Shop and warehouse staff restock shelves from aisles so narrow that an ordinary stock trolley blocks them or cannot be turned. They need a hand-pushed platform trolley: a long, slim load floor with a frame and a push handle at each end. One person stacks it with cartons, steers it from either end, keeps it straight along the racking and turns it end for end where aisles cross. Cartons must not slide out past the ends, and the user must see over the frames.

Floors are indoors, smooth and level, and are mopped. The trolley is never parked on a slope. Two people lift it empty into a van.

It is delivered flat, with nothing standing above the load floor, and the customer completes it with hand tools. The maker is a metal fabricator that will build jigs for this product but buys no press tools or moulds for it.

| Target | Value |
|---|---|
| Load, evenly spread | 350 kg, no lasting bend |
| Push or pull at a handle | 220 N, no lasting bend |
| Load floor | at least 1,300 x 330 mm |
| Load floor height | at most 350 mm at any point |
| Stack held at the ends | at least 900 mm high, cartons from 200 mm wide |
| Grip height | 900 to 1,200 mm |
| Overall height | at most 1,500 mm |
| Width, running straight | at most 420 mm |
| Aisle to pass without touching | 550 mm |
| Circle to turn end for end | at most 2.1 m |
| Empty mass | aim 31 kg, limit 34 kg |
| Volume | 2,000 a year |

# The design

**What the load does**

350 kg is 3,430 N on the floor. With about 33 kg of trolley, the wheels carry 3,760 N. The other case is 220 N at a handle about a metre up, which bends the end frame at its foot and passes that moment into the chassis.

**Turning in 2.1 m**

Two fixed wheels at one end and two swivel castors at the other run straight but turn about the fixed end. Even on the shortest floor allowed, 1,300 mm, fixed wheels 100 mm in from one end leave the far edge 1,200 mm from the turning centre. That is a 2.4 m circle before any handle is added. Four swivel castors turn anywhere but drift off line.

So two fixed wheels go in the middle, where they carry the load, hold the line and let the trolley spin about its centre. Castors at the ends stop it tipping. One castor at each end would be lighter, but the support would narrow to a point there, so I use four, 215 mm apart across the trolley.

If all six wheels stood level, a hump under the castors would lift the middle pair. The castors therefore stand 31 mm clear. The trolley balances on the middle wheels, or tips until one pair lands: asin(31/712.5) = 2.5°, or 2.8° if that pair trails inward.

**Keeping the floor low**

The stack is a 200 mm wheel, 19 mm of clearance, a 3 mm cross-member, a 40 mm rail and a 12 mm deck: 274 mm. The raised end reaches 310 mm. A 250 mm wheel would put it at 360 mm, over the limit.

The deck is film-faced plywood, 1,485 x 375 mm. Spread load stresses its 12 mm by only about 3.2 MPa; dropped cartons and knocked edges are harder on it, and I have not calculated them. A 2 mm steel sheet of that area weighs 8.7 kg, nearly twice as much as the board.

**Two rails that hang from the middle**

Balanced, each side rail is a pair of cantilevers. It carries 1.155 N/mm, and about 720 mm overhangs its 46 mm wide seat on the cross-member: 1.155 x 720²/2 = 299 N m. A 40 x 30 x 3 angle in S355 has about 1,150 mm³ of section modulus at the middle screw hole, so it would stand at 260 MPa, and a landing at 1.5 g would pass yield. A 20 x 5 flat bar, 600 mm long, welded inside raises the modulus to 2,490 mm³ and lowers the stress to 120 MPa.

At the bar's end the payload leaves 113 N m. A 220 N pull adds 110 N x 0.80 m = 88 N m to each rail, so the bare angle there sees 201 N m / 1,188 mm³ = 169 MPa. That is the rail's worst section.

The end rails are 5 mm angle, because they share the handles' leverage.

**From rails to tyres**

A folded 3 mm channel, the axle bearer, crosses under both rails. Two stock channels hang from it and hold one 20 mm axle. A through bar lines up both wheels without adjustment, where stub axles would each need setting.

Each wheel bears 1,880 N, 39 mm outboard of the hanger's inner face: 73 N m, or 93 MPa in the bar. The bar is turned down only outside the bearings, where nothing bends it.

The wheels are bought with solid rubber tyres on nylon centres, rated at 250 kg against 192 kg carried. The tyres cannot go flat, but they are heavy.

**Frames that come off**

Welded frames cannot ship flat. Bolted foot flanges would stick out past the sides or cut into the deck. A cross-bolt leaves the leg to rock in its play, or squeezes a thin wall. So each leg drops 95 mm into a socket and stands on a 5 mm floor. An M10 bolt from below pulls on a tapped plug, recessed 3 mm inside the leg, and clamps the leg's own end.

At 25 N m the bolt pulls about 25/(0.2 x 0.010) = 12.5 kN. That clamp alone starts to open near 12.5 kN x 5.5 mm = 69 N m, while the push brings 110 N x 0.873 m = 96 N m. The socket's mouth must take a share, so its bore is close: 25.6 mm on a coated leg of 25.16 mm.

The hoops and handles are 25 x 1.5 tube. If the foot took the whole moment, the leg would see 96 N m / 614 mm³ = 156 MPa.

The legs leave a gap of 320 mm, and a 200 mm carton would go through. A middle upright splits it into two gaps of 147.5 mm. Its foot sits in a short socket with a soft cap against rattle.

**Making 2,000 a year without press tools**

- Rails, hangers, sockets and uprights are sawn from stock sections.
- The bearer and castor carriers are laser-cut and folded twice, with holes clear of the bends. Each carrier has the bolt holes for a left and a right corner, so one pattern serves all four. The socket floors are laser-cut rings.
- Hoops and handles are bent on a tube bender, with one radius in each piece.
- Axles and plugs are turned, and the deck is routed.
- Steelwork is MIG-welded in jigs, then powder-coated. Threads, socket bores and wheel seats are masked. A 4 mm vent opens the handle's hollow into the hoop.

Bought parts are the 200 mm wheels, the 125 mm castors on standard 114 x 102 mm plates, the fasteners and the upright caps.

**Order of assembly**

1. Weld the castor bolts head-up into the carriers, two left and two right, so that one spanner fits the nuts later. Weld the floors under the sockets.
2. Weld the chassis, drill and tap the rails, mask and coat.
3. Weld plugs, upright and handle to each hoop, coat, and fit the cap.
4. Screw down the deck with ten M5 screws.
5. Bolt on the castors.
6. Slide shim, wheel and washer onto each axle end and fit the split pin.
7. Drop in the end frames and bolt them from below. The customer does this step.

**Check against the brief**

| Target | Verdict |
|---|---|
| 350 kg | Met by calculation: rail 120 MPa, axle 93 MPa, hanger hole 31 MPa, bearer 64 MPa, its end tabs about 162 MPa (1,715 N x 6.5 mm / 69 mm³), where the steel yields at 345 MPa or more; wheels within rating |
| 220 N at a handle | To be tested: leg 156 MPa and rail 169 MPa are safe against a yield of 355 MPa, but the sharing between foot and mouth, and local stress at the rail's screw holes, are unproven |
| Load floor | Met: 1,485 x 375 mm |
| Floor height | Met: 274 mm level, 310 mm at the raised end |
| Stack and cartons | Met: 1,026 mm high, gaps of 147.5 mm |
| Grip height | Met: 1,040 mm level, 997 to 1,081 mm tipped |
| Overall height | Met: 1,300 mm level, 1,336 mm tipped; a short woman, with her eyes at about 1,400 mm, sees over the frames |
| Width, running straight | Met: 375 mm with the castors trailing, 410 mm if both raised castors are left turned outward |
| 550 mm aisle | Met: 410 mm with castors turned outward |
| Turning circle | Met: 1.87 m, tipped |
| Mass | Limit not shown yet: about 33.5 kg, 0.5 kg under it before weld metal and powder; to be weighed. Aim missed by 2.5 kg, which the buyer has yet to accept. Two people lift about 17 kg each |
| Volume | Met in method: stock sections, jigs and no press tools |
| Delivered flat | Met: with the frames out nothing stands above the load floor, and four bolts complete it |
| Mopped floors | Met by finish: castors zinc-plated, bearings sealed, chassis coated and bare wheel seats greased; the deck's bare edges are over 200 mm up |

**Keeping under 34 kg and 420 mm**

- The chassis weighs 14.1 kg, the deck 4.6 kg, the end frames 7.0 kg, the castors 3.9 kg and the middle wheels 3.9 kg. That is 33.5 kg, which leaves 0.5 kg for weld metal and powder. An 18 mm deck would add 1.485 x 0.375 x 0.006 m³ x 700 kg/m³ = 2.3 kg and steel wheel centres 0.6 kg each: 37.0 kg, 3.0 kg over the limit. The 12 mm deck has to pass a test with dropped cartons and knocked edges.
- A castor turned sideways reaches 97.5 mm from its pivot. On the floor it swings back to trail, but a raised one can stay there. With the pivots 55 mm in from the sides, the trolley would then be 460 mm wide; they sit 80 mm in, for 460 - 50 = 410 mm. That loads the carriers harder and narrows the support, so the carriers' strength and the sideways steadiness under a full stack must be tested.

The wheels' mass is partly estimated, so a complete trolley must be weighed. If it exceeds 34 kg, hoops with a 1.2 mm wall would save 0.8 kg, at 188 MPa in the leg. The weighing and the tests hold up the release.

**Weak spots that remain**

- The trolley rocks noticeably. Carriers 15 mm deeper would about halve the tilt, and that is the first change if users, who have yet to try it, object. That adds 8 x 15 x 135 x 3 mm³ of steel, about 0.4 kg, and leaves only 0.1 kg for weld metal and powder.
- The castors are rated at 100 kg each. A pair reaches that when the laden centre of mass lies about 330 mm from the axle, so heavy cartons belong in the middle. The deck needs a label that says so, which isn't in the model yet.
- A hard sideways landing on one wheel may yield a side rail. This stays open until it is worked out and tested; if the rail yields, its stiffener must be thicker. The rating holds for smooth floors only.
- There is no brake, which suits level floors alone.

design.py (build123d, millimetres) builds the pieces and their assembly, and ends with product, the parts list, where each made piece names the folder of its shop programs. Its other words: bodies: what moves as one, the first standing still; joins: how the copies of a body hold; joints: a tree, each at 0 in the pose drawn; rolls: how it runs on the floor; rocks: how it rocks; order: each copy with the way it comes from, and how far; show: about six seconds of the product at work; set: formed after fitting; along: threaded on before the wire is fixed; carries: the load of its use; yearly: how many are made in a year; spec: the ratings, loads, sizes and flows of such a product.

FILE: design.py
"""Narrow-aisle platform trolley: it rocks on two middle wheels between four raised swivel castors."""

from math import asin, degrees, sqrt

from build123d import *


LENGTH, WIDTH, HEIGHT, CHASSIS_L = 1760, 375, 1300, 1500
ON_FLOOR = (Align.CENTER, Align.CENTER, Align.MIN)
HANGING = (Align.CENTER, Align.CENTER, Align.MAX)

# Deck, cut from plywood that is bought with its phenolic film on
DECK_L, DECK_T, DECK_TOP = 1485, 12, 274
DECK_EDGE = 1  # broken top edge
END_SCREW_X, SCREW_INSET = 718, 20
SCREW_XS = (-END_SCREW_X, -CHASSIS_L / 4, 0, CHASSIS_L / 4, END_SCREW_X)
SCREW_Y = WIDTH / 2 - SCREW_INSET
SCREW_D, SCREW_L, SCREW_HEAD_D = 5, 20, 11.2  # ISO 10642 M5
DECK_HOLE, DECK_SINK, M8_HOLE = 5.5, 11.5, 9

# Chassis of angle, mitred at the corners
RAIL_H = 40
RAIL_W, RAIL_T, END_RAIL_T = 30, 3, 5  # top flange and walls; the end rails share the handles' leverage
STIFFENER_L, STIFFENER_H, STIFFENER_T = 600, 20, 5  # flat bar inside each side rail, where it bends most
RAIL_TOP = DECK_TOP - DECK_T
RAIL_BOTTOM = RAIL_TOP - RAIL_H
WELD_GAP, ROOT_SNIPE = 0.5, 5  # what rises into a rail clears its flange and its rolled root
RAIL_INSIDE = RAIL_H - RAIL_T - WELD_GAP
SHEET_T, SHEET_R = 3, 4.5

# Axle bearer and hangers
BEARER_TAB = 46
BEARER_W, BEARER_L = 64, WIDTH - 2 * (RAIL_T + STIFFENER_T)  # folded channel between the stiffeners
BEARER_DRAIN_D = 10
BEARER_Z = RAIL_BOTTOM - SHEET_T
HANGER_W = 50
HANGER_H, HANGER_T, HANGER_TOE = 25, 3, 30
HANGER_HOLE = 20.5  # the hanger rests on the axle, with all the play below it

# Bought middle wheels, with solid rubber tyres on nylon centres
WHEEL_D, TYRE_W, WHEEL_Y = 200, 60, 135
AXLE_Z = WHEEL_D / 2
RIM_D, RIM_FLANGE_D, RIM_DEPTH, RIM_WALL, WEB_T = 102, 122, 29, 7, 12
RIM_T, RIM_R = 4, 6
TREAD_W, SHOULDER_D, SIDEWALL_D = 50, 191, 156
BLOCKS, SLOT_W, SLOT_DEPTH, RIB_W = 44, 4, 8, 6
GROOVE_PITCH, GROOVE_W, GROOVE_DEPTH, MOULD_LINE_R = 24, 3, 5, 0.8
HUB_D, HUB_OUT = 52, 38
HUB_IN, HUB_BORE = 32, 34
BEARING_OD, BEARING_W, RING_D, WHEEL_PLAY = 37, 9, 25, 0.05
WHEEL_BORE = 20.1  # sold to slide on 20 h9 bar
RING_PROUD = 1  # the inner rings stand out of the hub, so that the washers touch nothing that turns

# Axle of bright bar: it keeps its full size through hangers and bearings, and only the unloaded tips are turned down
AXLE_L, TIP_D, AXLE_CHAMFER = 372, 16, 1
AXLE_D, SHOULDER_R = 20, 0.4
AXLE_WASHER_T, END_FLOAT, PIN_HOLE = 3, 0.6, 4
SHOULDER_Y = WHEEL_Y + HUB_OUT + RING_PROUD
PIN_Y = SHOULDER_Y + AXLE_WASHER_T + END_FLOAT + PIN_HOLE / 2
HANGER_Y, HANGER_Z = WHEEL_Y - HUB_IN - RING_PROUD - AXLE_WASHER_T, AXLE_Z - (HANGER_HOLE - AXLE_D) / 2

# Castor carriers and castors
CARRIER_L, CARRIER_DROP = 145, 35
CARRIER_W, CASTOR_SHIFT = 135, 12.5  # castors sit inboard of their carriers' middle, so that one left turned outward stays within the width allowed
CARRIER_Z = RAIL_BOTTOM - CARRIER_DROP
CASTOR_X, CARRIER_Y = (CHASSIS_L - CARRIER_L) / 2, (WIDTH - CARRIER_W) / 2
CASTOR_Y = CARRIER_Y - CASTOR_SHIFT
PLATE_L, PLATE_W, PLATE_T, PLATE_HOLES = 114, 102, 3, (92, 67)  # standard 4 x 4 1/2 inch castor plate
PLATE_SLOT_W, PLATE_SLOT_TO = 10.3, 76  # its 13/32 inch slots run in to a 3 inch square
CASTOR_H, CASTOR_D, CASTOR_TREAD, CASTOR_OFFSET = 156, 125, 37, 35
CASTOR_DROP = CASTOR_H - CASTOR_D / 2
HEAD_D, RACE_DEPTH, SEAL_T, CROWN_DEPTH, KINGPIN_D = 70, 7, 3, 20, 14
FORK_W, FORK_T, FORK_EYE_R, CASTOR_AXLE_D, CASTOR_AXLE_L = 48, 2.5, 14, 8, 60
FORK_RIB_X, FORK_RIB_W, FORK_RIB_H, FORK_RIB_END = 21, 9, 1.5, 82
CASTOR_RIM_D, GUARD_D, CASTOR_WALL_RING_D, CASTOR_PLAY = 81, 65, 102, 0.2
CASTOR_GAP = CARRIER_Z - CASTOR_H  # to the floor, with the deck level
ROCK, ROCK_FAR = (degrees(asin(CASTOR_GAP / (CASTOR_X + s * CASTOR_OFFSET))) for s in (1, -1))  # tilt at which castors land that trail outward, inward

# End frames and their sockets
TUBE_D, HOOP_R, HANDLE_R, HANDLE_Z = 25, 75, 50, 1040
TUBE_T, UPRIGHT_T, VENT_D = 1.5, 1.2, 4
SOCKET_D, SOCKET_L, FLOOR_T = 30, 95, 5
SOCKET_T, MIDDLE_SOCKET_L = 2.2, 50  # a pushed leg leans on the mouth of this close bore, which spares its foot
SOCKET_BORE = SOCKET_D - 2 * SOCKET_T
SOCKET_LEAD, DRAIN_D, DRAIN_Z, FLOOR_HOLE = 1, 4, 6, 10.5
BIG_WASHER_T = 2.5
FRAME_X, LEG_Y = (CHASSIS_L + SOCKET_D) / 2, (WIDTH - SOCKET_D) / 2
LEG_Z = RAIL_TOP - SOCKET_L
HOOP_Z = HEIGHT - TUBE_D / 2
HANDLE_REACH = (LENGTH - TUBE_D) / 2 - FRAME_X
CAP_D, CAP_T, CAP_L, CAP_RIB_D, CAP_WALL = 26, 3, 12, 23.4, 1  # cap in the upright's foot; its soft head fills the socket against rattle
UPRIGHT_L = HOOP_Z - (RAIL_TOP - MIDDLE_SOCKET_L + CAP_T)
COPE_BACK = 6  # a coped end stops this far from the other tube's axis, so that its tips are blunt
PLUG_D, PLUG_L, PLUG_THREAD, PLUG_CHAMFER = 21.6, 15, 10, 2
PLUG_RECESS = 3  # the leg's own end is clamped to the floor, so the plug's weld bears only the bolt's pull

# Hexagon bolts (ISO 4017), locking nuts (ISO 7040) and washers (ISO 7089), by thread
ACROSS_FLATS = {8: 13, 10: 16}
HEAD_H = {8: 5.3, 10: 6.4}
NUT_H, NUT_COLLAR_H, WASHER_T = 6.8, 2.4, 1.6  # M8


def rail(length, wall):
    """Angle with its heel on the x axis, mitred at both ends."""
    with BuildPart() as angle:
        with BuildSketch():
            with Locations((0, RAIL_W / 2)):
                Trapezoid(length, RAIL_W, 45)
        extrude(amount=RAIL_H)
        with Locations((0, wall, wall)):
            Box(length, RAIL_W, RAIL_H, align=(Align.CENTER, Align.MIN, Align.MIN), mode=Mode.SUBTRACT)
    return angle.part


def make_side_rail():
    with BuildPart() as side:
        add(rail(CHASSIS_L, RAIL_T))
        with Locations(*[(x, SCREW_INSET) for x in SCREW_XS]):
            Hole(SCREW_D / 2)  # tapped
    return side.part


def make_end_rail():
    return rail(WIDTH, END_RAIL_T)


def make_rail_stiffener():
    with BuildPart() as flat:
        Box(STIFFENER_L, STIFFENER_T, STIFFENER_H)
    return flat.part


def folded_channel(width, height, length):
    """Sheet folded to a U that runs along y and stands on z = 0."""
    with BuildPart() as channel:
        with BuildSketch(Plane.XZ) as section:
            Rectangle(width, height, align=(Align.CENTER, Align.MIN))
            fillet(section.vertices().group_by(Axis.Y)[0], SHEET_R + SHEET_T)
            with Locations((0, SHEET_T)):
                RectangleRounded(width - 2 * SHEET_T, 2 * height, SHEET_R, align=(Align.CENTER, Align.MIN), mode=Mode.SUBTRACT)
        extrude(amount=length / 2, both=True)
    return channel.part


def make_axle_bearer():
    """Its flanges butt on the stiffeners; these and the side rails lie on the two tabs."""
    with BuildPart() as bearer:
        add(folded_channel(BEARER_W, SHEET_T + RAIL_INSIDE, BEARER_L))
        Box(BEARER_TAB, WIDTH, SHEET_T, align=ON_FLOOR)
        with GridLocations(0, 2 * SCREW_Y, 1, 2):
            Hole(BEARER_DRAIN_D / 2)
    return bearer.part


def make_axle_hanger():
    """Stock channel; the origin is the axle's hole in its back."""
    with BuildPart() as hanger:
        with BuildSketch(Plane.XY.offset(-HANGER_TOE)):
            Rectangle(HANGER_W, HANGER_H, align=(Align.CENTER, Align.MIN))
            with Locations((0, HANGER_T)):
                Rectangle(HANGER_W - 2 * HANGER_T, HANGER_H, align=(Align.CENTER, Align.MIN), mode=Mode.SUBTRACT)
        extrude(amount=HANGER_TOE + BEARER_Z - HANGER_Z)
        with Locations(Plane.XZ):
            Hole(HANGER_HOLE / 2)
    return hanger.part


def make_axle():
    with BuildPart() as axle:
        Cylinder(TIP_D / 2, AXLE_L)
        chamfer(axle.edges().filter_by(GeomType.CIRCLE), AXLE_CHAMFER)
        Cylinder(AXLE_D / 2, 2 * SHOULDER_Y)
        fillet(axle.edges(Select.NEW).filter_by(GeomType.CIRCLE), SHOULDER_R)
        chamfer(axle.edges().filter_by(GeomType.CIRCLE).group_by(SortBy.RADIUS)[-1], AXLE_CHAMFER / 2)
        with Locations((0, 0, PIN_Y), (0, 0, -PIN_Y)):
            Cylinder(PIN_HOLE / 2, AXLE_D, rotation=(90, 0, 0), mode=Mode.SUBTRACT)
    return axle.part


def make_castor_carrier():
    """The outer flange (+x) meets the end rail from below."""
    with BuildPart() as carrier:
        add(folded_channel(CARRIER_L, CARRIER_DROP, CARRIER_W))
        # The inner flange rises into the side rail as a gusset
        with Locations(((SHEET_T - CARRIER_L) / 2, 0, CARRIER_DROP)):
            Box(SHEET_T, CARRIER_W - 2 * RAIL_T, RAIL_INSIDE, align=ON_FLOOR)
        chamfer(carrier.edges().filter_by(Axis.X).group_by(Axis.Z)[-1], ROOT_SNIPE)
        # Holes for both hands, so that one carrier fits all four corners
        for shift in (-CASTOR_SHIFT, CASTOR_SHIFT):
            with GridLocations(PLATE_HOLES[0], PLATE_HOLES[1] + 2 * shift, 2, 2):
                Hole(M8_HOLE / 2)
    return carrier.part


def ring(bore, outside, height):
    with BuildPart() as plain:
        Cylinder(outside / 2, height, align=ON_FLOOR)
        Hole(bore / 2)
    return plain.part


def socket_tube(length):
    with BuildPart() as tube:
        Cylinder(SOCKET_D / 2, length, align=ON_FLOOR)
        with Locations((0, 0, length)):
            CounterSinkHole(SOCKET_BORE / 2, SOCKET_BORE / 2 + SOCKET_LEAD, counter_sink_angle=90)
    return tube.part


def make_corner_socket():
    with BuildPart() as socket:
        add(socket_tube(SOCKET_L))
        with Locations(Plane.YZ * Pos(0, DRAIN_Z)):
            Cylinder(DRAIN_D / 2, SOCKET_D, align=HANGING, mode=Mode.SUBTRACT)
    return socket.part


def make_socket_floor():
    return ring(FLOOR_HOLE, SOCKET_D, FLOOR_T)


def make_middle_socket():
    return socket_tube(MIDDLE_SOCKET_L)


def bent_u(start, reach, radius):
    """Tube bent to a U in the xy plane, with its ends at x = start."""
    with BuildPart() as tube:
        with BuildLine() as path:
            FilletPolyline((start, -LEG_Y), (reach, -LEG_Y), (reach, LEG_Y), (start, LEG_Y), radius=radius)
        with BuildSketch(Plane.YZ.offset(start)):
            with Locations((-LEG_Y, 0)):
                Circle(TUBE_D / 2)
                Circle(TUBE_D / 2 - TUBE_T, mode=Mode.SUBTRACT)
        sweep(path=path.line)
    return tube.part


def make_hoop():
    with BuildPart() as hoop:
        add(bent_u(0, HOOP_Z - LEG_Z, HOOP_R))
        # Vent for the handle's hollow, under one of its ends
        with Locations((HANDLE_Z - LEG_Z, -LEG_Y, 0)):
            Cylinder(VENT_D / 2, TUBE_D, align=HANGING, mode=Mode.SUBTRACT)
    return hoop.part


def make_handle():
    with BuildPart() as handle:
        add(bent_u(COPE_BACK, HANDLE_REACH, HANDLE_R))
        with GridLocations(0, 2 * LEG_Y, 1, 2):
            Hole(TUBE_D / 2)
    return handle.part


def make_upright():
    """The origin lies on the axis of the hoop's top, to which it is coped."""
    with BuildPart() as upright:
        with BuildSketch(Plane.YZ.offset(COPE_BACK)):
            Circle(TUBE_D / 2)
            Circle(TUBE_D / 2 - UPRIGHT_T, mode=Mode.SUBTRACT)
        extrude(amount=UPRIGHT_L - COPE_BACK)
        Hole(TUBE_D / 2)
    return upright.part


def make_leg_plug():
    with BuildPart() as plug:
        Cylinder(PLUG_D / 2, PLUG_L, align=ON_FLOOR)
        chamfer(plug.edges().sort_by(Axis.Z)[0], PLUG_CHAMFER)  # groove for the weld
        Hole(PLUG_THREAD / 2)
    return plug.part


def make_deck():
    with BuildPart() as deck:
        Box(DECK_L, WIDTH, DECK_T, align=HANGING)
        chamfer(deck.edges().group_by(Axis.Z)[-1], DECK_EDGE)
        with Locations(*[(x, y) for x in SCREW_XS for y in (-SCREW_Y, SCREW_Y)]):
            CounterSinkHole(DECK_HOLE / 2, DECK_SINK / 2, counter_sink_angle=90)
    return deck.part


# The bought middle wheel. Its origin is in the middle of the tyre, and +z points outward.
def make_wheel_centre():
    """Moulded nylon, drawn in one with the outer rings of its bearings."""
    bed, bead, flange = RIM_D / 2, RIM_DEPTH - RIM_T, RIM_FLANGE_D / 2
    wall, web = bed - RIM_WALL, WEB_T / 2
    half = [(HUB_BORE / 2, web), (wall, web), (wall, RIM_DEPTH), (flange, RIM_DEPTH), (flange, bead), (bed, bead)]
    with BuildPart() as centre:
        with BuildSketch(Plane.XZ) as section:
            Polygon(*half, *[(r, -z) for r, z in reversed(half)], align=None)
            for s in (-1, 1):
                fillet(section.vertices().sort_by_distance((bed, s * bead, 0))[0], RIM_R)
        revolve(axis=Axis.Z)
        with Locations((0, 0, -HUB_IN)):
            Cylinder(HUB_D / 2, HUB_IN + HUB_OUT, align=ON_FLOOR)
        with Locations((0, 0, BEARING_W - HUB_IN)):
            Cylinder(HUB_BORE / 2, HUB_IN + HUB_OUT - 2 * BEARING_W, align=ON_FLOOR, mode=Mode.SUBTRACT)
        with Locations(Plane.XY.offset(HUB_OUT), Plane.YX.offset(HUB_IN)):
            CounterBoreHole(RING_D / 2 + WHEEL_PLAY, BEARING_OD / 2, RING_PROUD)
    return centre.part


def make_wheel_sleeve():
    """The inner rings of the two bearings and the spacer between them, which stand still on the axle."""
    with BuildPart() as sleeve:
        with Locations((0, 0, -HUB_IN - RING_PROUD)):
            Cylinder(RING_D / 2, HUB_IN + HUB_OUT + 2 * RING_PROUD, align=ON_FLOOR)
        with Locations((0, 0, BEARING_W - HUB_IN + WHEEL_PLAY)):
            Cylinder(RING_D / 2 + RING_PROUD, HUB_IN + HUB_OUT - 2 * (BEARING_W + WHEEL_PLAY), align=ON_FLOOR)
        Hole(WHEEL_BORE / 2)
    return sleeve.part


def make_tyre():
    """Solid rubber, with two grooves, staggered tread blocks and a ring on each side wall."""
    crown, bore, bead = WHEEL_D / 2, RIM_D / 2, RIM_DEPTH - RIM_T
    lip, shoulder = RIM_FLANGE_D / 2 + 1, SHOULDER_D / 2
    with BuildPart() as tyre:
        with BuildSketch(Plane.XZ):
            with BuildLine():
                FilletPolyline((lip, -bead), (bore, -bead), (bore, bead), (lip, bead), radius=RIM_R)
                for s in (-1, 1):
                    ThreePointArc((lip, s * bead), (SIDEWALL_D / 2, s * TYRE_W / 2), (shoulder, s * TREAD_W / 2))
                ThreePointArc((shoulder, -TREAD_W / 2), (crown, 0), (shoulder, TREAD_W / 2))
            make_face()
            with Locations((crown, 0)), GridLocations(0, GROOVE_PITCH, 1, 2):
                Rectangle(2 * GROOVE_DEPTH, GROOVE_W, mode=Mode.SUBTRACT)
            with Locations((SIDEWALL_D / 2, 0)), GridLocations(0, TYRE_W, 1, 2):
                Circle(MOULD_LINE_R)
        revolve(axis=Axis.Z)
        for face, phase in ((Plane.XY, 0), (Plane.XY.rotated((180, 0, 0)), 180 / BLOCKS)):
            with BuildSketch(face.offset(RIB_W / 2)):
                with PolarLocations(crown, BLOCKS, phase):
                    Rectangle(2 * SLOT_DEPTH, SLOT_W)
            extrude(amount=TYRE_W / 2, mode=Mode.SUBTRACT)
    return tyre.part


# The bought castor. Its origin is the middle of the mounting face, and its wheel trails toward +x.
def make_castor_plate():
    with BuildPart() as plate:
        with BuildSketch():
            RectangleRounded(PLATE_L, PLATE_W, M8_HOLE)
            for sx, sy in CORNERS:
                outer, inner = Vector(sx * PLATE_HOLES[0], sy * PLATE_HOLES[1]) / 2, Vector(sx, sy) * PLATE_SLOT_TO / 2
                SlotCenterPoint((outer + inner) / 2, outer, PLATE_SLOT_W, mode=Mode.SUBTRACT)
        extrude(amount=-PLATE_T)
        Cylinder(HEAD_D / 2, RACE_DEPTH, align=HANGING)
        Cylinder(KINGPIN_D / 2, CROWN_DEPTH + PLATE_T, align=HANGING)
        with Locations((0, 0, -CROWN_DEPTH - CASTOR_PLAY)):
            Cylinder(FORK_W / 2 - 2 * FORK_T, PLATE_T, align=HANGING)  # lower race cup
    return plate.part


def make_castor_seal():
    with BuildPart() as seal:
        with Locations((0, 0, -RACE_DEPTH)):
            Cylinder(HEAD_D / 2, SEAL_T, align=HANGING)
        Hole(KINGPIN_D / 2)
    return seal.part


def make_castor_fork():
    """Pressed fork with a rib down each leg, and its axle bolt and nut."""
    top, eye = RACE_DEPTH + SEAL_T, (CASTOR_OFFSET, -CASTOR_DROP)
    with BuildPart() as fork:
        with Locations((0, 0, -CROWN_DEPTH)):
            Cone(FORK_W / 2, HEAD_D / 2, HEAD_D / 2, align=HANGING)
        Box(CASTOR_D, FORK_W, CASTOR_H, align=HANGING)
        with BuildSketch(Plane.XZ):
            with Locations(eye):
                Circle(FORK_EYE_R)
            with Locations((-FORK_W / 2, -CROWN_DEPTH)):
                Rectangle(FORK_W / 2 + CASTOR_OFFSET + FORK_T, FORK_T, align=Align.MIN)
            make_hull()
        extrude(amount=HEAD_D, both=True, mode=Mode.INTERSECT)
        with BuildSketch(Plane.XZ.offset(FORK_W / 2)):
            SlotCenterPoint((FORK_RIB_X, -(CROWN_DEPTH + FORK_RIB_END) / 2), (FORK_RIB_X, FORK_RIB_W / 2 - FORK_RIB_END), FORK_RIB_W)
        mirror(extrude(amount=FORK_RIB_H, taper=60), Plane.XZ)
        Box(CASTOR_D, FORK_W - 2 * FORK_T, 2 * CASTOR_H, mode=Mode.SUBTRACT)
        with Locations((0, 0, -top)):
            Cylinder(HEAD_D / 2, CROWN_DEPTH - top, align=HANGING)
        Cylinder(KINGPIN_D / 2 + CASTOR_PLAY, CROWN_DEPTH, align=HANGING, mode=Mode.SUBTRACT)
        with Locations(Plane.XZ * Pos(eye)):
            with Locations((0, 0, FORK_W / 2)):
                add(m8_lock_nut())
            with Locations(Pos(0, 0, -FORK_W / 2) * Rot(180, 0, 0)):
                add(hex_bolt(CASTOR_AXLE_D, CASTOR_AXLE_L))
    return fork.part


def make_castor_wheel():
    """Steel centre with dished thread guards."""
    hub, side, guard, rim = FORK_W / 2 - FORK_T - CASTOR_PLAY, CASTOR_TREAD / 2, GUARD_D / 2, CASTOR_RIM_D / 2
    bore, seat = CASTOR_AXLE_D / 2 + CASTOR_PLAY / 2, guard + 2
    half = [(bore, hub), (FORK_EYE_R, hub), (guard, side), (guard, side / 2), (seat, side / 2), (seat + 2, side - 1), (rim, side)]
    with BuildPart() as wheel:
        with BuildSketch(Plane.XZ):
            Polygon(*half, *[(r, -z) for r, z in reversed(half)], align=None)
        revolve(axis=Axis.Z)
    return wheel.part


def make_castor_tyre():
    with BuildPart() as tyre:
        with BuildSketch(Plane.XZ) as section:
            with Locations((CASTOR_RIM_D / 2, 0)):
                Rectangle((CASTOR_D - CASTOR_RIM_D) / 2, CASTOR_TREAD, align=(Align.MIN, Align.CENTER))
            fillet(section.vertices().group_by(Axis.X)[-1], CASTOR_TREAD / 4)
            with Locations((CASTOR_D / 2, -CASTOR_TREAD / 6), (CASTOR_D / 2, CASTOR_TREAD / 6)):
                Circle(1, mode=Mode.SUBTRACT)
            with Locations((CASTOR_WALL_RING_D / 2, 0)), GridLocations(0, CASTOR_TREAD, 1, 2):
                Circle(MOULD_LINE_R)
        revolve(axis=Axis.Z)
    return tyre.part


# Bought fasteners
def hexagon(d, height):
    flats = ACROSS_FLATS[d]
    with BuildPart() as prism:
        Cylinder(flats / sqrt(3), height, align=ON_FLOOR)
        chamfer(prism.edges().filter_by(GeomType.CIRCLE), d / 10)
        with BuildSketch():
            RegularPolygon(flats / 2, 6, major_radius=False)
        extrude(amount=height, mode=Mode.INTERSECT)
    return prism.part


def hex_bolt(d, length):
    with BuildPart() as bolt:
        Cylinder(d / 2, length, align=HANGING)
        chamfer(bolt.edges().sort_by(Axis.Z)[0], 0.6)
        add(hexagon(d, HEAD_H[d]))
    return bolt.part


def m8_lock_nut():
    with BuildPart() as nut:
        add(hexagon(8, NUT_H))
        with Locations((0, 0, NUT_H)):
            Cone(0.47 * ACROSS_FLATS[8], 0.4 * ACROSS_FLATS[8], NUT_COLLAR_H, align=ON_FLOOR)
        Hole(8 / 2)
    return nut.part

def make_deck_screw():
    with BuildPart() as screw:
        Cylinder(SCREW_D / 2, SCREW_L, align=HANGING)
        Cone(SCREW_D / 2, SCREW_HEAD_D / 2, (SCREW_HEAD_D - SCREW_D) / 2, align=HANGING)
        with BuildSketch():
            RegularPolygon(1.5, 6, major_radius=False)
        extrude(amount=-2, mode=Mode.SUBTRACT)
    return screw.part


def make_upright_cap():
    """Bought plug; its three thin ribs are larger than the tube's bore and bend back in it."""
    stem = CAP_RIB_D / 2 - 2 * CAP_WALL
    with BuildPart() as cap:
        Cylinder(CAP_D / 2, CAP_T, align=HANGING)
        chamfer(cap.edges().sort_by(Axis.Z)[0], CAP_WALL)
        Cylinder(stem, CAP_L, align=ON_FLOOR)
        with Locations(*[(0, 0, CAP_L * k / 3) for k in (1, 2, 3)]):
            Cylinder(CAP_RIB_D / 2, CAP_WALL, align=HANGING)
        with Locations((0, 0, CAP_L)):
            Hole(stem - CAP_WALL, CAP_L + CAP_T / 2)
    return cap.part


def make_split_pin():
    """ISO 1234 4 x 25 along z, its legs opened beyond the axle."""
    wire, clear = 1.85, TIP_D / 2
    with BuildPart() as pin:
        Cylinder(wire, 2 * clear + 2 * wire)
        with Locations((0, 0, clear + 2 * wire)):
            Torus(1.4 * wire, 0.6 * wire, rotation=(90, 0, 0))
        with Locations(*[Pos(s * wire / 4, 0, -clear - wire / 2) * Rot(0, s * 125, 0) for s in (-1, 1)]):
            Cylinder(0.6 * wire, 6, align=ON_FLOOR)
    return pin.part


# Places
FLIP = Rot(180, 0, 0)
HALF_TURNS = [Rot(0, 0, 0), Rot(0, 0, 180)]
CORNERS = [(1, -1), (1, 1), (-1, 1), (-1, -1)]
SCREWS = [Pos(x, y) for y in (-SCREW_Y, SCREW_Y) for x in SCREW_XS]
FRAMES = [turn * Pos(FRAME_X, 0) for turn in HALF_TURNS]
LEGS = [frame * Pos(0, y, LEG_Z) for frame in FRAMES for y in (-LEG_Y, LEG_Y)]
CASTORS = [Pos(sx * CASTOR_X, sy * CASTOR_Y, CARRIER_Z) for sx, sy in CORNERS]
CASTOR_AXLES = [castor * Pos(CASTOR_OFFSET, 0, -CASTOR_DROP) * Rot(90, 0, 0) for castor in CASTORS]
STUDS = [castor * hole for castor in CASTORS for hole in GridLocations(*PLATE_HOLES, 2, 2)]
WHEELS = [turn * Pos(0, -WHEEL_Y, AXLE_Z) * Rot(90, 0, 0) for turn in HALF_TURNS]

if __name__ == "__main__":
    side_rail, end_rail, stiffener = make_side_rail(), make_end_rail(), make_rail_stiffener()
    hanger, carrier = make_axle_hanger(), make_castor_carrier()
    socket, floor, middle_socket, plug = make_corner_socket(), make_socket_floor(), make_middle_socket(), make_leg_plug()
    hoop, handle, upright, cap = make_hoop(), make_handle(), make_upright(), make_upright_cap()
    centre, sleeve, tyre, split_pin = make_wheel_centre(), make_wheel_sleeve(), make_tyre(), make_split_pin()
    plate, seal, fork = make_castor_plate(), make_castor_seal(), make_castor_fork()
    castor_wheel, castor_tyre, deck_screw = make_castor_wheel(), make_castor_tyre(), make_deck_screw()
    m8_bolt, frame_bolt = hex_bolt(8, 20), hex_bolt(PLUG_THREAD, 25)
    m8_nut, m8_washer, big_washer = m8_lock_nut(), ring(8.4, 16, WASHER_T), ring(10.5, 30, BIG_WASHER_T)
    shim, axle_washer = ring(21, 37, AXLE_WASHER_T), ring(17, 30, AXLE_WASHER_T)
    assembly = Compound(children=[
        *[turn * Pos(0, WIDTH / 2, RAIL_TOP) * FLIP * side_rail for turn in HALF_TURNS],  # Side rail
        *[turn * Rot(0, 0, -90) * Pos(0, CHASSIS_L / 2, RAIL_TOP) * FLIP * end_rail for turn in HALF_TURNS],  # End rail
        *[turn * Pos(0, (BEARER_L + STIFFENER_T) / 2, RAIL_BOTTOM + STIFFENER_H / 2) * stiffener for turn in HALF_TURNS],  # Rail stiffener
        Pos(0, 0, BEARER_Z) * make_axle_bearer(),  # Axle bearer-1
        *[turn * Pos(0, -HANGER_Y, HANGER_Z) * hanger for turn in HALF_TURNS],  # Axle hanger
        Pos(0, 0, AXLE_Z) * Rot(90, 0, 0) * make_axle(),  # Axle-1
        *[Pos(sx * CASTOR_X, sy * CARRIER_Y, CARRIER_Z) * HALF_TURNS[sx < 0] * carrier for sx, sy in CORNERS],  # Castor carrier
        *[place * Pos(0, 0, SHEET_T) * m8_bolt for place in STUDS],  # Castor bolt
        *[place * socket for place in LEGS],  # Corner socket
        *[place * FLIP * floor for place in LEGS],  # Socket floor
        *[place * Pos(0, 0, RAIL_TOP - MIDDLE_SOCKET_L) * middle_socket for place in FRAMES],  # Middle socket
        Pos(0, 0, DECK_TOP) * make_deck(),  # Deck-1
        *[place * Pos(0, 0, DECK_TOP) * deck_screw for place in SCREWS],  # Deck screw
        *[place * Pos(0, 0, LEG_Z) * Rot(0, -90, 0) * hoop for place in FRAMES],  # Hoop
        *[place * Pos(0, 0, HOOP_Z) * Rot(90, 0, 0) * Rot(0, 0, -90) * upright for place in FRAMES],  # Upright
        *[place * Pos(0, 0, HOOP_Z - UPRIGHT_L) * cap for place in FRAMES],  # Upright cap
        *[place * Pos(0, 0, HANDLE_Z) * handle for place in FRAMES],  # Handle
        *[place * Pos(0, 0, PLUG_RECESS) * plug for place in LEGS],  # Leg plug
        *[place * FLIP * Pos(0, 0, FLOOR_T) * big_washer for place in LEGS],  # Frame washer
        *[place * FLIP * Pos(0, 0, FLOOR_T + BIG_WASHER_T) * frame_bolt for place in LEGS],  # Frame bolt
        *[place * plate for place in CASTORS],  # Castor plate
        *[place * seal for place in CASTORS],  # Castor seal
        *[place * fork for place in CASTORS],  # Castor fork
        *[place * castor_wheel for place in CASTOR_AXLES],  # Castor wheel
        *[place * castor_tyre for place in CASTOR_AXLES],  # Castor tyre
        *[place * FLIP * Pos(0, 0, PLATE_T) * m8_washer for place in STUDS],  # Castor washer
        *[place * FLIP * Pos(0, 0, PLATE_T + WASHER_T) * m8_nut for place in STUDS],  # Castor nut
        *[place * centre for place in WHEELS],  # Wheel centre
        *[place * tyre for place in WHEELS],  # Tyre
        *[place * sleeve for place in WHEELS],  # Wheel sleeve
        *[place * Pos(0, 0, HANGER_Y - WHEEL_Y) * shim for place in WHEELS],  # Axle shim
        *[place * Pos(0, 0, SHOULDER_Y - WHEEL_Y) * axle_washer for place in WHEELS],  # Axle washer
        *[place * Pos(0, 0, PIN_Y - WHEEL_Y) * Rot(-90, 0, 0) * split_pin for place in WHEELS],  # Split pin
    ])


def copies(name, *numbers):
    return [f"{name}-{n}" for n in numbers]


def put(names, way, travel):
    return {"put": names, "from": way, "travel": travel}


def made(name, material, finish):
    return {name: {"folder": name.lower().replace(" ", "_"), "material": material, "finish": finish}}


BLUE, ZINC, S235, S355 = "#0b70bf paint", "zinc steel", "mild steel S235", "structural steel S355"
CASTOR = "swivel castor 125 x 37, rubber tyre, sealed bearings, plate 114 x 102, 100 kg"
WHEEL = "wheel 200 x 60, solid rubber block-tread tyre on a nylon centre, sealed ball bearings, bore 20, hub 72 long, 250 kg"
UP, DOWN = [0, 0, 1], [0, 0, -1]
PAIR, FOUR = (1, 2), (1, 2, 3, 4)
RUN = 500
CASTOR_SPIN = degrees(RUN / (CASTOR_D / 2))


def four_of(n):
    return range(4 * n - 3, 4 * n + 1)


def two_of(n):
    return 2 * n - 1, 2 * n


# Chassis: MIG-welded in a jig, the stiffeners in stitches and the axle on the hangers' inboard side; coated before anything is bolted on
joins = [[f"Side rail-{s}", f"End rail-{e}", "weld"] for s in PAIR for e in PAIR]
order = [{"put": copies("Side rail", *PAIR)}, put(["End rail-1"], [1, 0, 0], 50), put(["End rail-2"], [-1, 0, 0], 50),
         put(copies("Rail stiffener", *PAIR), DOWN, 30), put(["Axle bearer-1"], DOWN, 50), put(copies("Axle hanger", *PAIR), DOWN, 20), put(["Axle-1"], [0, -1, 0], 400)]
for n in PAIR:
    joins += [[f"Rail stiffener-{n}", f"Side rail-{n}", "weld"], ["Axle bearer-1", f"Side rail-{n}", "weld"], ["Axle bearer-1", f"Rail stiffener-{n}", "weld"],
              [f"Axle hanger-{n}", "Axle bearer-1", "weld"], ["Axle-1", f"Axle hanger-{n}", "weld"]]
for n, (sx, sy) in enumerate(CORNERS, 1):
    rails = [f"End rail-{1 + (sx < 0)}", f"Side rail-{1 + (sy < 0)}"]
    joins += [[f"Castor carrier-{n}", other, "weld"] for other in [*rails, *copies("Castor bolt", *four_of(n))]]
    # The socket is welded right through its wall to its floor, and down both sides to end rail and carrier; a copper mandrel keeps its bore round and clear
    joins += [[f"Corner socket-{n}", other, "weld"] for other in [rails[0], f"Castor carrier-{n}", f"Socket floor-{n}"]]
    order += [{"group": f"carrier {n}", "steps": [{"put": [f"Castor carrier-{n}"]}, put(copies("Castor bolt", *four_of(n)), UP, 30)]}, put([f"@carrier {n}"], DOWN, 50)]
for n, sx in zip(PAIR, (1, -1)):
    for k in two_of(n):
        order += [{"group": f"socket {k}", "steps": [{"put": [f"Corner socket-{k}"]}, put([f"Socket floor-{k}"], DOWN, 10)]}, put([f"@socket {k}"], [sx, 0, 0], 20)]
    joins += [[f"Middle socket-{n}", f"End rail-{n}", "weld"]]
    order += [put([f"Middle socket-{n}"], [sx, 0, 0], 20)]

# Deck: screwed from above into the rails' tapped holes
order += [put(["Deck-1"], UP, 20), put(copies("Deck screw", *range(1, 11)), UP, 40)]

# Castors: bolted up under the carriers, on greased threads
CASTOR_PARTS = ("Castor plate", "Castor seal", "Castor fork", "Castor wheel", "Castor tyre")
order += [put([f"{part}-{n}" for part in CASTOR_PARTS], DOWN, 30) for n in FOUR]
for name in ("Castor washer", "Castor nut"):
    order += [{"put": copies(name, *range(first, 17, 2)), "path": [[0, 0, -20], [0, way, 0], [0, 0, -200]]} for first, way in ((1, -20), (2, 20))]

# Middle wheels: slid onto the greased axle between two washers
bodies, joints = {"chassis": []}, []
for n, name, sy in zip(PAIR, ("near wheel", "far wheel"), (-1, 1)):
    out = [0, sy, 0]
    bodies[name] = [f"Wheel centre-{n}", f"Tyre-{n}"]
    joints += [{"name": name, "type": "hinge", "on": "chassis", "moves": name, "at": [0, sy * WHEEL_Y, AXLE_Z], "axis": [0, 1, 0]}]
    order += [put([f"Axle shim-{n}"], out, 100), put([*bodies[name], f"Wheel sleeve-{n}"], out, 100), put([f"Axle washer-{n}"], out, 20), put([f"Split pin-{n}"], UP, 30)]
for n, (castor, axle) in enumerate(zip(CASTORS, CASTOR_AXLES), 1):
    bodies |= {f"swivel {n}": [f"Castor fork-{n}"], f"castor wheel {n}": [f"Castor wheel-{n}", f"Castor tyre-{n}"]}
    joints += [{"name": f"swivel {n}", "type": "hinge", "on": "chassis", "moves": f"swivel {n}", "at": list(castor.position), "axis": UP},
               {"name": f"castor wheel {n}", "type": "hinge", "on": f"swivel {n}", "moves": f"castor wheel {n}", "at": list(axle.position), "axis": [0, 1, 0]}]

# End frames: MIG-welded, each plug held on a screwed mandrel; coated, capped, stood on the socket floors and bolted from below at 25 N m
for n, sx in zip(PAIR, (1, -1)):
    plugs = copies("Leg plug", *two_of(n))
    joins += [[other, f"Hoop-{n}", "weld"] for other in [*plugs, f"Upright-{n}", f"Handle-{n}"]] + [[f"Upright cap-{n}", f"Upright-{n}", "press"]]
    order += [{"group": f"end frame {n}", "steps": [
        {"put": [f"Hoop-{n}"]}, put(plugs, DOWN, 20), put([f"Upright-{n}"], DOWN, 20),
        put([f"Handle-{n}"], [sx, 0, 0], 20), put([f"Upright cap-{n}"], DOWN, 20)]},
        put([f"@end frame {n}"], UP, 130)]
order += [put(copies("Frame washer", *FOUR), DOWN, 10), put(copies("Frame bolt", *FOUR), DOWN, 30)]

product = {
    "name": "Narrow-aisle platform trolley",
    "yearly": 2000,
    "pieces": {
        **made("Side rail", S355, BLUE), **made("End rail", S355, BLUE), **made("Rail stiffener", S355, BLUE),
        **made("Axle bearer", S355, BLUE), **made("Axle hanger", S355, BLUE), **made("Axle", S355, BLUE),
        **made("Castor carrier", S355, BLUE), **made("Socket floor", S355, BLUE), **made("Leg plug", S235, BLUE),
        # Sockets and frames are normalised precision tube E355
        **made("Corner socket", S355, BLUE), **made("Middle socket", S355, BLUE),
        **made("Hoop", S355, BLUE), **made("Upright", S355, BLUE), **made("Handle", S355, BLUE),
        **made("Deck", "plywood", "#74736d plastic"),  # phenolic film-faced plywood, whose cut edges stay bare
        "Castor bolt": {"bought": "ISO4017 M8x20", "finish": BLUE},  # unplated for welding; its head is coated with the chassis, while a cap masks its thread
        "Castor washer": {"bought": "ISO7089 M8"},
        "Castor nut": {"bought": "ISO7040 M8"},
        "Frame washer": {"bought": "large washer ISO 7093 10.5 x 30 x 2.5", "material": S235, "finish": ZINC},
        "Frame bolt": {"bought": "ISO4017 M10x25 with polyamide locking patch"},
        "Upright cap": {"bought": "soft ribbed plug for 25 x 1.2 tube, head 26", "material": "TPE", "finish": "black rubber"},
        "Deck screw": {"bought": "ISO10642 M5x20 with polyamide locking patch", "finish": ZINC},
        "Axle shim": {"bought": "ISO7089 M20"},
        "Axle washer": {"bought": "ISO7089 M16"},
        "Split pin": {"bought": "split pin ISO 1234 4 x 25", "material": S235, "finish": ZINC, "set": True},
        # One bought wheel; the balls and seals of its two bearings are undrawn
        "Tyre": {"bought": WHEEL, "material": "rubber NR", "finish": "black rubber"},
        "Wheel centre": {"bought": WHEEL, "material": "nylon PA6", "finish": "#e3dfd2 plastic", "grams": 400},  # estimated, with the bearings' steel outer rings
        "Wheel sleeve": {"bought": WHEEL, "material": "bearing steel 100Cr6", "finish": "steel"},
        # One bought castor of 940 g; the shares of its mass are estimates and its ball races are undrawn
        "Castor plate": {"bought": CASTOR, "material": "steel DC01", "finish": ZINC, "grams": 260},
        "Castor seal": {"bought": CASTOR, "material": "PP", "finish": "#8a4a40 plastic", "grams": 5},
        "Castor fork": {"bought": CASTOR, "material": "steel DC01", "finish": ZINC, "grams": 250},
        "Castor wheel": {"bought": CASTOR, "material": "steel DC01", "finish": ZINC, "grams": 145},
        "Castor tyre": {"bought": CASTOR, "material": "rubber", "finish": "black rubber", "grams": 280},
    },
    "bodies": bodies,
    "joins": joins,
    "joints": joints,
    "rolls": {"along": [1, 0, 0], "wheels": [["near wheel", "Tyre-1"], ["far wheel", "Tyre-2"]]},
    "rocks": {"axis": [0, 1, 0], "centre": [0, 0, AXLE_Z], "range": [-ROCK_FAR, ROCK]},
    "order": order,
    "show": [{"move": {"rock": ROCK}, "seconds": 0.6},
             {"move": {"roll": -RUN, "castor wheel 1": -CASTOR_SPIN, "castor wheel 2": -CASTOR_SPIN}, "seconds": 2},
             {"move": {"rock": -ROCK, **{f"swivel {n}": 180 for n in FOUR}}, "seconds": 1.2},
             {"move": {"roll": 0, "castor wheel 3": -CASTOR_SPIN, "castor wheel 4": -CASTOR_SPIN}, "seconds": 2},
             {"move": {"rock": 0}, "seconds": 0.6}],
    "carries": [{"on": ["Deck-1"], "newtons": 3430}],
    "spec": {"size": [LENGTH, WIDTH, HEIGHT], "grams": 33400,
             "loads": [{"on": "Handle-1", "newtons": 220, "way": [-1, 0, 0], "at": [FRAME_X + HANDLE_REACH, 0, HANDLE_Z]}]},
}
